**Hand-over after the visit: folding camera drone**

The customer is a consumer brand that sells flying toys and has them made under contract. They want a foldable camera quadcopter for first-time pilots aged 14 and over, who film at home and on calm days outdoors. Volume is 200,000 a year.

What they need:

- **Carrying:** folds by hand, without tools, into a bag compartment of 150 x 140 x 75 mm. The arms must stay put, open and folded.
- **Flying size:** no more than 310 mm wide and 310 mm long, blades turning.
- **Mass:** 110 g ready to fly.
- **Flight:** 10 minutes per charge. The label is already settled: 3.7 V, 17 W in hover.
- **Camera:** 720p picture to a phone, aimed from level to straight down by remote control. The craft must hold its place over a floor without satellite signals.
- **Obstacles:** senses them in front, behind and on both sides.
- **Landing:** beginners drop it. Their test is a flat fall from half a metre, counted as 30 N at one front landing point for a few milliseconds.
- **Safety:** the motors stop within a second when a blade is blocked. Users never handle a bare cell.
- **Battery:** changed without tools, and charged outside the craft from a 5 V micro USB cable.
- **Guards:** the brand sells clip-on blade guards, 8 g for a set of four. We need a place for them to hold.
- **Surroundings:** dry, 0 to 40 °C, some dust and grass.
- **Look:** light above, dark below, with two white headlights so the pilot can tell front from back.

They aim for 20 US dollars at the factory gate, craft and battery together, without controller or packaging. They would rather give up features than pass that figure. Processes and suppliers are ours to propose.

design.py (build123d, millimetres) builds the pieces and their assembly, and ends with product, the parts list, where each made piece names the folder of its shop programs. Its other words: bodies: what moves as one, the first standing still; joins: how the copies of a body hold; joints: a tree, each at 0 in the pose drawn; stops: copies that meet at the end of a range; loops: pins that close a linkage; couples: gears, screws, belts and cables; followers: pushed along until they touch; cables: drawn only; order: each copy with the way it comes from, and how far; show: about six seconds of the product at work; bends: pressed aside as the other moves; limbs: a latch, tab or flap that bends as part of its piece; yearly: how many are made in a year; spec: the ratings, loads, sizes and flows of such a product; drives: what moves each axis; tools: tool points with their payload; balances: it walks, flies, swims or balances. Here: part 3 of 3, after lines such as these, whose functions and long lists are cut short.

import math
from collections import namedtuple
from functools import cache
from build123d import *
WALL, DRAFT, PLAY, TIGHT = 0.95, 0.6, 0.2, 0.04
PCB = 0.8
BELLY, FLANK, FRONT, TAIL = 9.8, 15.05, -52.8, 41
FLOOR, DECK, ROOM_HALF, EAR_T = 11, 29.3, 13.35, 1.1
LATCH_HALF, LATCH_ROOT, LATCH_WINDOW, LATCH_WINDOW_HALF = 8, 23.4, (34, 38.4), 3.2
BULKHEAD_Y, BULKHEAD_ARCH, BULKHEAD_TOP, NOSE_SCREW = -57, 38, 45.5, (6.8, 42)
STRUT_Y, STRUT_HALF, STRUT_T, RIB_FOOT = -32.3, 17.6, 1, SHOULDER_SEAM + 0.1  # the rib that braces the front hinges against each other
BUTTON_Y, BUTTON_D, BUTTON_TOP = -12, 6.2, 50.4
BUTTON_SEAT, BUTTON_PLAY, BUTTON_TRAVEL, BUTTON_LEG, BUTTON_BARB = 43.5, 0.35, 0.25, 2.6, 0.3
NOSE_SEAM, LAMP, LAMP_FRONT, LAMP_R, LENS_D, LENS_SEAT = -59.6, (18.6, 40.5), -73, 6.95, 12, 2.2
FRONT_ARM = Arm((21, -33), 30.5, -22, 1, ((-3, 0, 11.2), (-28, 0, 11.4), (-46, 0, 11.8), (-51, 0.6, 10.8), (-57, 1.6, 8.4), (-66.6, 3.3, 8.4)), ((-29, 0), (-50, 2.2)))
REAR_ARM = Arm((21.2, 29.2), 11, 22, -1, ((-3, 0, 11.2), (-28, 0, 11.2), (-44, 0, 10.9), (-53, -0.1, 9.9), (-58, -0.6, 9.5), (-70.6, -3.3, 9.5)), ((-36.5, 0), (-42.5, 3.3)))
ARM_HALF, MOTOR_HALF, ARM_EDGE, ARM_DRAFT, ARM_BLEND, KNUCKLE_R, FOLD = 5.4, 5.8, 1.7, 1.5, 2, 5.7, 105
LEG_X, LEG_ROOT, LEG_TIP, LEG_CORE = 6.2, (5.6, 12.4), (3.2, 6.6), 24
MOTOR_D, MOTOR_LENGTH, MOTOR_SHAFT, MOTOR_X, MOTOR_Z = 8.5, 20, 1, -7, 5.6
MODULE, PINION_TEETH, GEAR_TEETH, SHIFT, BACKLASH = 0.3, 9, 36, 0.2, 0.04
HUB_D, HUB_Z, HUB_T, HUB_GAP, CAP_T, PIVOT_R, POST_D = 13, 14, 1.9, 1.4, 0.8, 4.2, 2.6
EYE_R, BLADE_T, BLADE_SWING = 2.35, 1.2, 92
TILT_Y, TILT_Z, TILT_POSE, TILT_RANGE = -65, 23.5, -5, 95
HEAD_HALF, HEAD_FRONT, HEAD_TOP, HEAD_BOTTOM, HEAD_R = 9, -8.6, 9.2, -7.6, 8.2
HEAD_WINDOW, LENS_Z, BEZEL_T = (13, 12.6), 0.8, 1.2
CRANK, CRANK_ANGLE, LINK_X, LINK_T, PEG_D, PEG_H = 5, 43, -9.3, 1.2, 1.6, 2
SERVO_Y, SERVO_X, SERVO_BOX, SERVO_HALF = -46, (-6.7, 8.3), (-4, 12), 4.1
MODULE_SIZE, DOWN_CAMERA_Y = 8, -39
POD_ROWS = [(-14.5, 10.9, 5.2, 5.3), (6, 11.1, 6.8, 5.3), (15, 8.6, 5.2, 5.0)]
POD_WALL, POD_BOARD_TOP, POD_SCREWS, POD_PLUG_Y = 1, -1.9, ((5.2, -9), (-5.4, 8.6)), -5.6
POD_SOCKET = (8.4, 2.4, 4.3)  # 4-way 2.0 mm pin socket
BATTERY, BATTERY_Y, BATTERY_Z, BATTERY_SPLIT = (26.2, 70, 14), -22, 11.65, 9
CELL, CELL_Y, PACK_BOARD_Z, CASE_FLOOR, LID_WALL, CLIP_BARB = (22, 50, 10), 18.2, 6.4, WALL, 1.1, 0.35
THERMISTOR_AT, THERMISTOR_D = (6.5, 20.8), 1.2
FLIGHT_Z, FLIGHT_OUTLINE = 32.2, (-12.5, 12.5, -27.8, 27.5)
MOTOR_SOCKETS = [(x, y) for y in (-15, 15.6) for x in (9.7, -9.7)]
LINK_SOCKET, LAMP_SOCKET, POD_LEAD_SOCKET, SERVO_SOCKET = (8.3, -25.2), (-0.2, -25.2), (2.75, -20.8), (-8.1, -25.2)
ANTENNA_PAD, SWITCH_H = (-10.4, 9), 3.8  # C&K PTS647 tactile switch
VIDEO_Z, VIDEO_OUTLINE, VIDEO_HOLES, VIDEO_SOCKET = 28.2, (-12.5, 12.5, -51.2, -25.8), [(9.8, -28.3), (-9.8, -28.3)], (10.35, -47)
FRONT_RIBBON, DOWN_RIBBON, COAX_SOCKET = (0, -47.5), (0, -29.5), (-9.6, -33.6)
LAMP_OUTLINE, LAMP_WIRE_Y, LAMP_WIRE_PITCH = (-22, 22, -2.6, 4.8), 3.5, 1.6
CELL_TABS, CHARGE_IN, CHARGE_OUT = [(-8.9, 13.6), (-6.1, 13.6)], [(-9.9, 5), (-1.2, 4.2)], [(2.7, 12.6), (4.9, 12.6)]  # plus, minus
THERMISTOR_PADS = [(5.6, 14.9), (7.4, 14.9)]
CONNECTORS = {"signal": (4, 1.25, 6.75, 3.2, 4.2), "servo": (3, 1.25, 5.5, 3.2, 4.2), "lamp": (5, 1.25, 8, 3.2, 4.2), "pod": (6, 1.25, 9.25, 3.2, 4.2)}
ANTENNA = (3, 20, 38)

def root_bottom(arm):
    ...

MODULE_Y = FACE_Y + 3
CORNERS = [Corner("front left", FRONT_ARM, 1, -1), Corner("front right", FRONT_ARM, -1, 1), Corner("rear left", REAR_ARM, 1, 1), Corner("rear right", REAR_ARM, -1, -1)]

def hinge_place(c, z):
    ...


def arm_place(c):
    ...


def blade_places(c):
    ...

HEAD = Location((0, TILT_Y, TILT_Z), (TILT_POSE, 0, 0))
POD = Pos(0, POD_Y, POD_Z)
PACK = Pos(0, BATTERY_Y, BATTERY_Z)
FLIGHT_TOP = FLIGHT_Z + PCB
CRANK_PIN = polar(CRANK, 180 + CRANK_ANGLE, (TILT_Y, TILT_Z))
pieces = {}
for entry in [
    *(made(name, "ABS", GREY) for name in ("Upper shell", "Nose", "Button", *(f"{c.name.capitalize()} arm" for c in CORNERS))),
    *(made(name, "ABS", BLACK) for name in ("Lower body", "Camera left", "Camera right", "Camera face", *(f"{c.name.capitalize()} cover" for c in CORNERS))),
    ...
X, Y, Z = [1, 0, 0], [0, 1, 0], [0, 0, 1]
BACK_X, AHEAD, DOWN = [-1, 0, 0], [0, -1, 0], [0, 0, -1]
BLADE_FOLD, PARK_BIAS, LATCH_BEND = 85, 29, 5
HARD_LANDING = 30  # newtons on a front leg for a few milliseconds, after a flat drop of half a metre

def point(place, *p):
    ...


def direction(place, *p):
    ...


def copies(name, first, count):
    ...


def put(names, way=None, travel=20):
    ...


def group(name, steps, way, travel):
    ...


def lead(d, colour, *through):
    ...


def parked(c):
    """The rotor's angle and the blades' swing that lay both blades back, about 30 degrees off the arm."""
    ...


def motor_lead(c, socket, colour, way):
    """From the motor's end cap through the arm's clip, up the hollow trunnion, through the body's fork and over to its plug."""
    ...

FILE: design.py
def loom(colours, *through):
    """Wires side by side; each point has its direction and the step from wire to wire."""
    return [lead(0.6, colour, *(("frame", [round(v + (k - (len(colours) - 1) / 2) * s, 3) for v, s in zip(p, step)], d) for p, d, step in through)) for k, colour in enumerate(colours)]


def filled_ways(kind, x, y):
    """The middle of ways 1 to 4 of a plug, which take its loom; the others stay empty."""
    ways, pitch = CONNECTORS[kind][:2]
    return x - (ways - 4) * pitch / 2, y


def into_plug(x, y):
    """A loom's way up behind the strut, and over into its plug."""
    return ((x, y - 2 * LOOM_BEND, PLUG_TOP + 1), Z, ROW), ((x, y - LOOM_BEND, PLUG_TOP + 1 + LOOM_BEND), Y, ROW), ((x, y, PLUG_TOP + 1), DOWN, ROW), ((x, y, PLUG_TOP), DOWN, ROW)


bodies = {"frame": ["Lower body-1"]}
joins, joints, stops, couples, bends, drives, cables, arm_steps, rotor_steps = [], [], [], [], [], [], [], [], []

for n, c in enumerate(CORNERS, 1):
    name, place = c.name, arm_place(c)
    arm, cover, outward = f"{name.capitalize()} arm-1", f"{name.capitalize()} cover-1", direction(place, 1, 0, 0)
    can, spindle, small, crown, shaft, centre, cap, spring = (f"{piece}-{n}" for piece in ("Motor", "Motor shaft", "Pinion", "Crown gear", "Rotor shaft", "Hub", "Hub cap", "Detent leaf"))
    bushes, screws, cap_screws = copies("Bush", 2 * n - 1, 2), copies("Cover screw", 4 * n - 3, 4), copies("Hub screw", 2 * n - 1, 2)
    blades = copies("Blade A" if c.spin < 0 else "Blade B", 1 if c.arm is FRONT_ARM else 3, 2)
    bodies.update({f"{name} arm": [arm, cover, can, *bushes, *screws], f"{name} rotor": [shaft, crown, centre, cap, *cap_screws], f"{name} armature": [spindle, small]})
    # Gear and shaft trap the bushes' flanges, and the knuckle traps the leaf, so none can work out. The motor is pressed between its ribs, and the cover's pads keep it there.
    joins += [[bushes[0], arm, "press"], [bushes[1], cover, "press"], [can, arm, "press"], [small, spindle, "press"],
              [crown, shaft, "press"], [centre, shaft, "press"], [spring, "Lower body-1", "press"]]
    behind = CORNERS[n + 1] if c.arm is FRONT_ARM else None  # the rear arm folds first, out of the leg's way
    joints += [
        {"name": f"{name} fold", "type": "hinge", "on": "frame", "moves": f"{name} arm", "at": point(hinge_place(c, root_bottom(c.arm)), 0, 0, 0), "axis": [0, 0, c.side * c.arm.fold], "range": [0, FOLD],
         "after": {**parked(c), **({**parked(behind), f"{behind.name} fold": FOLD} if behind else {})}, "holds_by": [spring, cover], "lifted": True},
        {"name": f"{name} rotor", "type": "hinge", "on": f"{name} arm", "moves": f"{name} rotor", "at": point(place, 0, 0, HUB_Z), "axis": [0, 0, c.spin]},
        {"name": f"{name} motor", "type": "hinge", "on": f"{name} arm", "moves": f"{name} armature", "at": point(place, MOTOR_X, 0, MOTOR_Z), "axis": direction(place, -c.spin, 0, 0)}]
    stops += [{"joint": f"{name} fold", "at": at, "between": [cover, "Lower body-1"]} for at in (0, FOLD)]
    for k, (blade, pivot) in enumerate(zip(blades, blade_places(c)), 1):
        bodies[f"{name} blade {k}"] = [blade]
        joints.append({"name": f"{name} blade {k}", "type": "hinge", "on": f"{name} rotor", "moves": f"{name} blade {k}", "at": point(pivot, 0, 0, 0), "axis": Z, "range": [-BLADE_SWING, BLADE_SWING], "holds_by": "load"})
        stops += [{"joint": f"{name} blade {k}", "at": at, "between": [blade, centre]} for at in (-BLADE_SWING, BLADE_SWING)]
    couples.append({"follows": f"{name} motor", "drive": f"{name} rotor", "ratio": GEAR_TEETH / PINION_TEETH, "between": [small, crown]})
    bends.append([spring, cover])
    # Hover takes 2.7 mN m and 1.4 A in front and a little less behind. With the cell at 3.7 V, 0.05 ohm in the pack and 0.1 ohm in switch and leads,
    # a rotor reaches 9300 rpm at 1.8 A and the four lift 1.5 times the weight (1.35 held level). A motor loses 1 W in hover, and the wash through the vents holds it 25 K over the air.
    drives.append({"joint": f"{name} rotor", "by": [can, spindle], "rated": 0.0035, "peak": 0.0045, "speed": 56400, "brake": False})
    # Seen from its shaft, a motor turns against its rotor: a clockwise one (red, blue) drives an anticlockwise rotor. Red and white are plus, on pin 1 of each socket, so no socket turns a motor backwards.
    cables += [motor_lead(c, MOTOR_SOCKETS[n - 1], colour, -way * c.side) for colour, way in zip(("red", "blue") if c.spin > 0 else ("white", "black"), (1, -1))]
    arm_steps += group(f"{name} arm", [
        put(arm), put(bushes[0], DOWN, 14),
        *group(f"{name} motor", [put([can, spindle]), put(small, outward, 5)], DOWN, 12),  # its plug is passed through the trunnion, and its leads are pressed into the clip
        *group(f"{name} shaft", [put(shaft), put(crown, DOWN, 12)], DOWN, 20),
        *group(f"{name} cover", [put(cover), put(bushes[1], Z, 6)], DOWN, 8),
        put(screws, DOWN, 6)], Z, 50)
    rotor_steps += [put(centre, Z, 6), put(blades, Z, 6), put(cap, Z, 5), put(cap_screws, Z, 5)]

bodies.update({
    "camera": ["Camera left-1", "Camera right-1", "Camera face-1", "Bezel-1", "Front camera-1", "Long screw-1", "Tilt washer-1"],
    "horn": ["Servo horn-1"], "link": ["Tilt link-1"], "button": ["Button-1"], "plunger": ["Switch plunger-1"],
    "battery": ["Battery tray-1", "Battery lid-1", "Cell-1", "Cell pad-1", "Thermistor-1", "Protection board-1", "Charge board-1", "Battery socket-1", "Charging socket-1"]})
joints += [
    {"name": "camera servo", "type": "hinge", "on": "frame", "moves": "horn", "at": [LINK_X + 1, SERVO_Y, TILT_Z], "axis": X, "range": [0, TILT_RANGE]},
    {"name": "link", "type": "hinge", "on": "horn", "moves": "link", "at": [LINK_X, CRANK_PIN[0] + SERVO_Y - TILT_Y, CRANK_PIN[1]], "axis": X},
    {"name": "camera tilt", "type": "hinge", "on": "frame", "moves": "camera", "at": [0, TILT_Y, TILT_Z], "axis": X},
    {"name": "power button", "type": "slide", "on": "frame", "moves": "button", "at": [0, BUTTON_Y, BUTTON_SEAT], "axis": DOWN, "range": [-BUTTON_PLAY, BUTTON_TRAVEL], "holds_by": "hand"},
    {"name": "switch", "type": "slide", "on": "frame", "moves": "plunger", "at": [0, BUTTON_Y, FLIGHT_TOP + SWITCH_H], "axis": DOWN, "range": [0, BUTTON_TRAVEL], "holds_by": ["Switch-1", "Switch plunger-1"]},
    {"name": "battery", "type": "slide", "on": "frame", "moves": "battery", "at": [0, BATTERY_Y, BATTERY_Z], "axis": Y, "range": [0, BATTERY[1]], "comes_out": True,
     "after": {"battery latch": LATCH_BEND}, "holds_by": ["Battery tray-1", "Lower body-1"]}]
limbs = [{"name": "battery latch", "of": "Lower body-1", "box": [[-LATCH_HALF - 0.5, LATCH_ROOT, BELLY - 0.5], [LATCH_HALF + 0.5, TAIL + 0.5, BATTERY_Z]],
          "at": [0, LATCH_ROOT, BELLY + 0.6], "axis": BACK_X, "range": [0, LATCH_BEND]}]
stops += [{"joint": "power button", "at": -BUTTON_PLAY, "between": ["Button-1", "Upper shell-1"]}, {"joint": "switch", "at": BUTTON_TRAVEL, "between": ["Switch plunger-1", "Switch-1"]}]
drives.append({"joint": "camera servo", "by": ["Servo-1", "Servo horn-1"], "rated": 0.01, "peak": 0.02, "speed": 90, "brake": False})

flight_sockets = [*copies("Motor socket", 1, 4), "Signal socket-1", "Lamp socket-1", "Pod lead socket-1", "Servo socket-1"]
flight_plugs = [*copies("Motor plug", 1, 4), "Signal plug-1", "Lamp plug-1", "Pod lead plug-1", "Servo plug-1"]
joins += [
    *([lens, "Nose-1", "glue"] for lens in copies("Lens", 1, 2)),
    *([part, "Flight board-1", "solder"] for part in (*flight_sockets, "Switch-1", *copies("Battery contact", 1, 2))),
    # Plugs hold by their sprung contacts and a friction lock, and pull out again
    *([plug, socket, "press"] for plug, socket in zip([*flight_plugs, "Signal plug-2", "Pod plug-1"], [*flight_sockets, "Signal socket-2", "Pod socket-1"])),
    # Antenna, downward camera, servo, cell, thermistor, pads and washer stick by adhesive tape that peels off
    ["Signal socket-2", "Video board-1", "solder"], ["Antenna-1", "Lower body-1", "glue"], ["Downward camera-1", "Lower body-1", "glue"],
    ["Servo-1", "Lower body-1", "glue"], ["Servo pad-1", "Servo-1", "glue"], ["Bezel-1", "Camera left-1", "glue"], ["Tilt washer-1", "Camera left-1", "glue"],
    *([part, "Pod board-1", "solder"] for part in (*copies("Emitter", 1, 4), "Receiver-1", "Pod plug-1")),
    ["Pod socket-1", "Upper shell-1", "glue"], ["Pod base-1", "Upper shell-1", "snap"], ["Button-1", "Upper shell-1", "snap"],
    ["Battery socket-1", "Protection board-1", "solder"], ["Charging socket-1", "Charge board-1", "solder"], ["Cell pad-1", "Cell-1", "glue"], ["Cell-1", "Battery tray-1", "glue"],
    ["Thermistor-1", "Cell-1", "glue"], ["Battery lid-1", "Battery tray-1", "snap"]]

order = [
    put("Lower body-1"), put(copies("Detent leaf", 1, 4), Z, 30), put("Downward camera-1", Z, 36),
    put(["Servo-1", "Servo horn-1"], Z, 28), put("Servo pad-1", Z, 20), put("Left cheek-1", AHEAD, 10), put("Body screw-1", Y, 8),
    {"group": "camera", "steps": [
        put("Camera left-1"), *group("camera face", [put("Camera face-1"), put("Front camera-1", direction(HEAD, 0, 1, 0), 8)], BACK_X, 10),
        put("Camera right-1", BACK_X, 12), put("Long screw-1", BACK_X, 14), put("Bezel-1", direction(HEAD, 0, -1, 0), 5), put("Tilt washer-1", X, 8)]},
    # The head stays where it is set in the left cheek, so the link meets both of its holes from the open side; the right cheek then shuts it in
    {"put": ["@camera"], "path": [[-4, 0, 0], [0, -28, 0]]}, {"put": ["Tilt link-1"], "path": [[-PEG_H - PLAY, 0, 0], [0, -30, 0]]},
    put("Right cheek-1", BACK_X, 16), put("Body screw-2", Y, 8),
    *group("video board", [put("Video board-1"), put("Signal socket-2", Z, 5)], Z, 20), put(copies("Board screw", 1, 2), Z, 20),
    *group("flight board", [put("Flight board-1"), put(flight_sockets, Z, 5), put(["Switch-1", "Switch plunger-1"], Z, 5), put(copies("Battery contact", 1, 2), DOWN, 5)], Z, 26),
    put(copies("Board screw", 3, 4), Z, 16), put("Antenna-1", Z, 16),
    put("Lamp board-1", AHEAD, 25), *group("nose", [put("Nose-1"), put(copies("Lens", 1, 2), AHEAD, 5)], AHEAD, 20), put(copies("Body screw", 3, 2), Y, 8),
    *arm_steps, put([plug for plug in (*flight_plugs, "Signal plug-2") if plug != "Pod lead plug-1"], Z, 16),
    # The shell lies beside the body on the loop of the pod's lead while that is plugged in
    {"group": "upper shell", "steps": [put("Upper shell-1"), put("Pod socket-1", DOWN, 32)]}, put("Pod lead plug-1", Z, 16), put("@upper shell", Z, 32),
    put(copies("Body screw", 5, 4), DOWN, 34), put("Button-1", Z, 16),
    *rotor_steps,
    *group("pod", [
        put("Pod base-1"), *group("pod board", [put("Pod board-1"), put([*copies("Emitter", 1, 4), "Receiver-1"], Z, 5), put("Pod plug-1", DOWN, 5)], Z, 12),
        put("Pod cover-1", Z, 10), put(copies("Long screw", 2, 2), DOWN, 10)], Z, 10),
    *group("battery", [
        put("Battery tray-1"), put("Cell-1", Z, 12), put(["Cell pad-1", "Thermistor-1"], Z, 5),
        *group("protection board", [put("Protection board-1"), put("Battery socket-1", Z, 5)], Z, 10),
        *group("charge board", [put("Charge board-1"), put("Charging socket-1", Z, 5)], Z, 10), put("Battery lid-1", Z, 10)], Y, 74)]

# Supply rails
#   VBAT  3.7 V from the cell, through the protection board and the two blade contacts: 9 A peak, 4.3 A in hover
#   VSW   VBAT behind a transistor on the flight board, 0.55 A: video board and servo
#   3V0   regulator on the flight board, 60 mA: processor, inertial sensor, barometer, radio, pod
#   3V3   step-up converter and regulator on the video board, 350 mA from a cell as low as 2.5 V: Wi-Fi processor and both cameras; 2V8 and 1V2 from it for the front camera
#   VBUS  5 V from the charging socket to the charge board, 0.3 A; two leads on to the protection board, and two to the thermistor on the cell
# Loads
#   Four motors, 1.2 to 1.4 A each in hover and 1.8 to 2.1 A in bursts: low-side transistor, shunt and flyback diode on the flight board, a 3 A plug, two leads through each arm and hollow trunnion
#   The processor reads each shunt, holds the current under 3 A and stops all four motors when one rotor is jammed for 0.2 s
#   Servo, 0.1 A: timer output, three leads. Lamp board, 45 mA: transistor and status output, four leads in a 5-way plug
#   Pod, 25 mA: serial input, four leads in a 6-way plug. Video board: serial link and VSW, four leads; coax to the antenna
#   Front camera: 8-bit bus that carries JPEG frames, 12 a second at 720p, on a 24-way ribbon. Downward camera: motion counts only, on a serial bus of its own
#   The radio's stop command cuts the four motors; the power button, held for 2 s, also cuts lamps and VSW and sends processor and pod to sleep; pulling the battery isolates everything
PLUG_TOP, VIDEO_TOP, ROW = FLIGHT_TOP + CONNECTORS["signal"][4] + 0.9, VIDEO_Z + PCB, (1.25, 0, 0)
FOUR = ("red", "black", "yellow", "white")
LAMP_WAYS, POD_WAYS = filled_ways("lamp", *LAMP_SOCKET), filled_ways("pod", *POD_LEAD_SOCKET)
LOOM_BEND, UNDER_STRUT, POD_LANE = 2.2, RIB_FOOT - 2.8, (LAMP_SOCKET[0] + LINK_SOCKET[0]) / 2
cables += [
    *loom(FOUR, ((0, BULKHEAD_Y - 0.04, LAMP[1] + LAMP_WIRE_Y), Y, (LAMP_WIRE_PITCH, 0, 0)), ((0, -46, 42.6), Y, (0.8, 0, 0)), ((LAMP_WAYS[0], STRUT_Y, UNDER_STRUT), Y, ROW), *into_plug(*LAMP_WAYS)),
    # The pod's lead has a loop, so that the upper shell lifts far enough to unplug it
    *loom(FOUR, (point(POD, 0, POD_PLUG_Y, -POD_ROWS[0][3] - POD_SOCKET[2]), DOWN, (2, 0, 0)),
          *(((POD_LANE, y, z), way, (0.7, 0, 0)) for y, z, way in ((STRUT_Y, UNDER_STRUT, Y), (-29.2, 39.6, Z), (-25, 44, Y))),
          *(((6.4, y, z), way, (0.7, 0, 0)) for y, z, way in ((-17, 44.4, Y), (-4, 45, Y), (-1.6, 42.7, DOWN), (-4, 40.4, AHEAD), (-11, 40.4, AHEAD))),
          ((POD_WAYS[0], POD_WAYS[1] + 2.6, PLUG_TOP + 2.6), AHEAD, ROW), ((*POD_WAYS, PLUG_TOP), DOWN, ROW)),
    *loom(FOUR, ((*VIDEO_SOCKET, PLUG_TOP + VIDEO_Z - FLIGHT_Z), Z, (0, 1.25, 0)), ((LINK_SOCKET[0], -40.5, PLUG_TOP + 1), Y, (0.7, 0, 0)), ((LINK_SOCKET[0], STRUT_Y, UNDER_STRUT), Y, ROW), *into_plug(*LINK_SOCKET)),
    *loom(("brown", "red", "orange"), ((-1.8, SERVO_Y + SERVO_BOX[1], 24), Y, (0, 0, 0.7)), ((-6, -31.6, 24), BACK_X, (0, 0, 0.7)), ((-13.1, -33, 27), Z, (0, 0.7, 0)), ((-13.1, -33, 31), Z, (0, 0.7, 0)),
          *into_plug(*SERVO_SOCKET)),
    lead(0.3, "orange", ("camera", point(HEAD, 0, MODULE_Y + 3, -0.6), direction(HEAD, 0, 1, 0)), ("camera", point(HEAD, 0, HEAD_R, 0), direction(HEAD, 0, 1, 0.3)),
         ("frame", [0, -54.2, 31], Z), ("frame", [0, -51, 40.5], Y), ("frame", [*FRONT_RIBBON, VIDEO_TOP + 8], DOWN), ("frame", [*FRONT_RIBBON, VIDEO_TOP + 0.3], DOWN)),
    lead(0.3, "orange", *(("frame", [DOWN_RIBBON[0], y, z], way) for y, z, way in (
        (DOWN_CAMERA_Y + MODULE_SIZE / 2, 15.3, Y), (-24.2, 22, Z), (-24.2, 28, Z), (-25.8, VIDEO_TOP + 0.5, AHEAD), (DOWN_RIBBON[1], VIDEO_TOP + 0.3, AHEAD)))),
    lead(0.8, "grey", ("frame", [*COAX_SOCKET, VIDEO_TOP + 0.4], [-0.3, 0.3, 1]), ("frame", [-12.4, -24, 38.6], Y), ("frame", [-12.4, 18, 38.6], Y), ("frame", [-12.6, 31.5, 35.6], [0, 1, -0.6]),
         ("frame", [-ANTENNA[1] / 2, ANTENNA[2], DECK + 1.5], X)),
    # The radio's aerial, a quarter wave long
    lead(0.6, "black", ("frame", [*ANTENNA_PAD, FLIGHT_TOP], Z), ("frame", [ANTENNA_PAD[0], ANTENNA_PAD[1] - 4, FLIGHT_TOP + 4], AHEAD), ("frame", [-5.6, -18, FLIGHT_TOP + 4], AHEAD)),
    *(lead(1.2, colour, ("battery", point(PACK, x, CELL_Y, 10), AHEAD), ("battery", point(PACK, x, y, PACK_BOARD_Z + PCB), [0, -0.3, -1])) for colour, (x, y) in zip(("red", "black"), CELL_TABS)),
    *(lead(0.4, "black", ("battery", point(PACK, THERMISTOR_AT[0] + side, THERMISTOR_AT[1] - 1.4, CASE_FLOOR + CELL[2] + THERMISTOR_D / 2), AHEAD), ("battery", point(PACK, *pad, PACK_BOARD_Z + PCB), DOWN))
      for side, pad in zip((-0.3, 0.3), THERMISTOR_PADS)),
    *(lead(0.6, colour, ("battery", point(PACK, *start, PACK_BOARD_Z), DOWN), ("battery", point(PACK, *middle), way), ("battery", point(PACK, *end, PACK_BOARD_Z), Z))
      for colour, start, middle, way, end in zip(("red", "black"), CHARGE_IN, ((-2.6, 11, 3.4), (3.4, 6.4, 3.4)), (X, [1, 1, 0]), CHARGE_OUT))]

spinning = lambda turns: {f"{c.name} rotor": 360 * turns + parked(c)[f"{c.name} rotor"] for c in CORNERS}
swung = lambda share: {joint: share * value for c in CORNERS for joint, value in parked(c).items() if "blade" in joint}
folded = lambda arm, angle: {f"{c.name} fold": angle for c in CORNERS if c.arm is arm}

product = {
    "name": "K9 Pro folding camera quadcopter", "yearly": 200000, "pieces": pieces, "bodies": bodies, "joins": joins, "joints": joints, "stops": stops,
    "loops": [{"between": ["link", "camera"], "at": [LINK_X, *CRANK_PIN], "axis": X}],
    "followers": [{"joint": "switch", "between": ["Switch plunger-1", "Button-1"], "toward": -1}],
    "couples": couples, "limbs": limbs, "bends": bends, "drives": drives, "cables": cables, "order": order, "balances": True,
    "tools": [{"on": "Camera face-1", "at": point(HEAD, 0, HEAD_FRONT, LENS_Z), "payload_kg": 0}],
    "show": [
        {"light": True, "seconds": 0.2},
        {"move": {**spinning(3), "camera servo": TILT_RANGE}, "seconds": 1.6, "steady": True},
        {"move": {**spinning(6), "camera servo": 0}, "seconds": 1.6, "steady": True},
        {"move": swung(1), "seconds": 0.6}, {"move": folded(REAR_ARM, FOLD), "seconds": 1}, {"move": folded(FRONT_ARM, FOLD), "seconds": 1}],
    "spec": {"grams": 110, "volts": 3.7, "watts": 17, "run_hours": 0.17,
             "loads": [{"on": "Front left cover-1", "newtons": HARD_LANDING, "way": Z, "at": point(arm_place(CORNERS[0]), LEG_X, 0, -FRONT_ARM.level)}]},
}
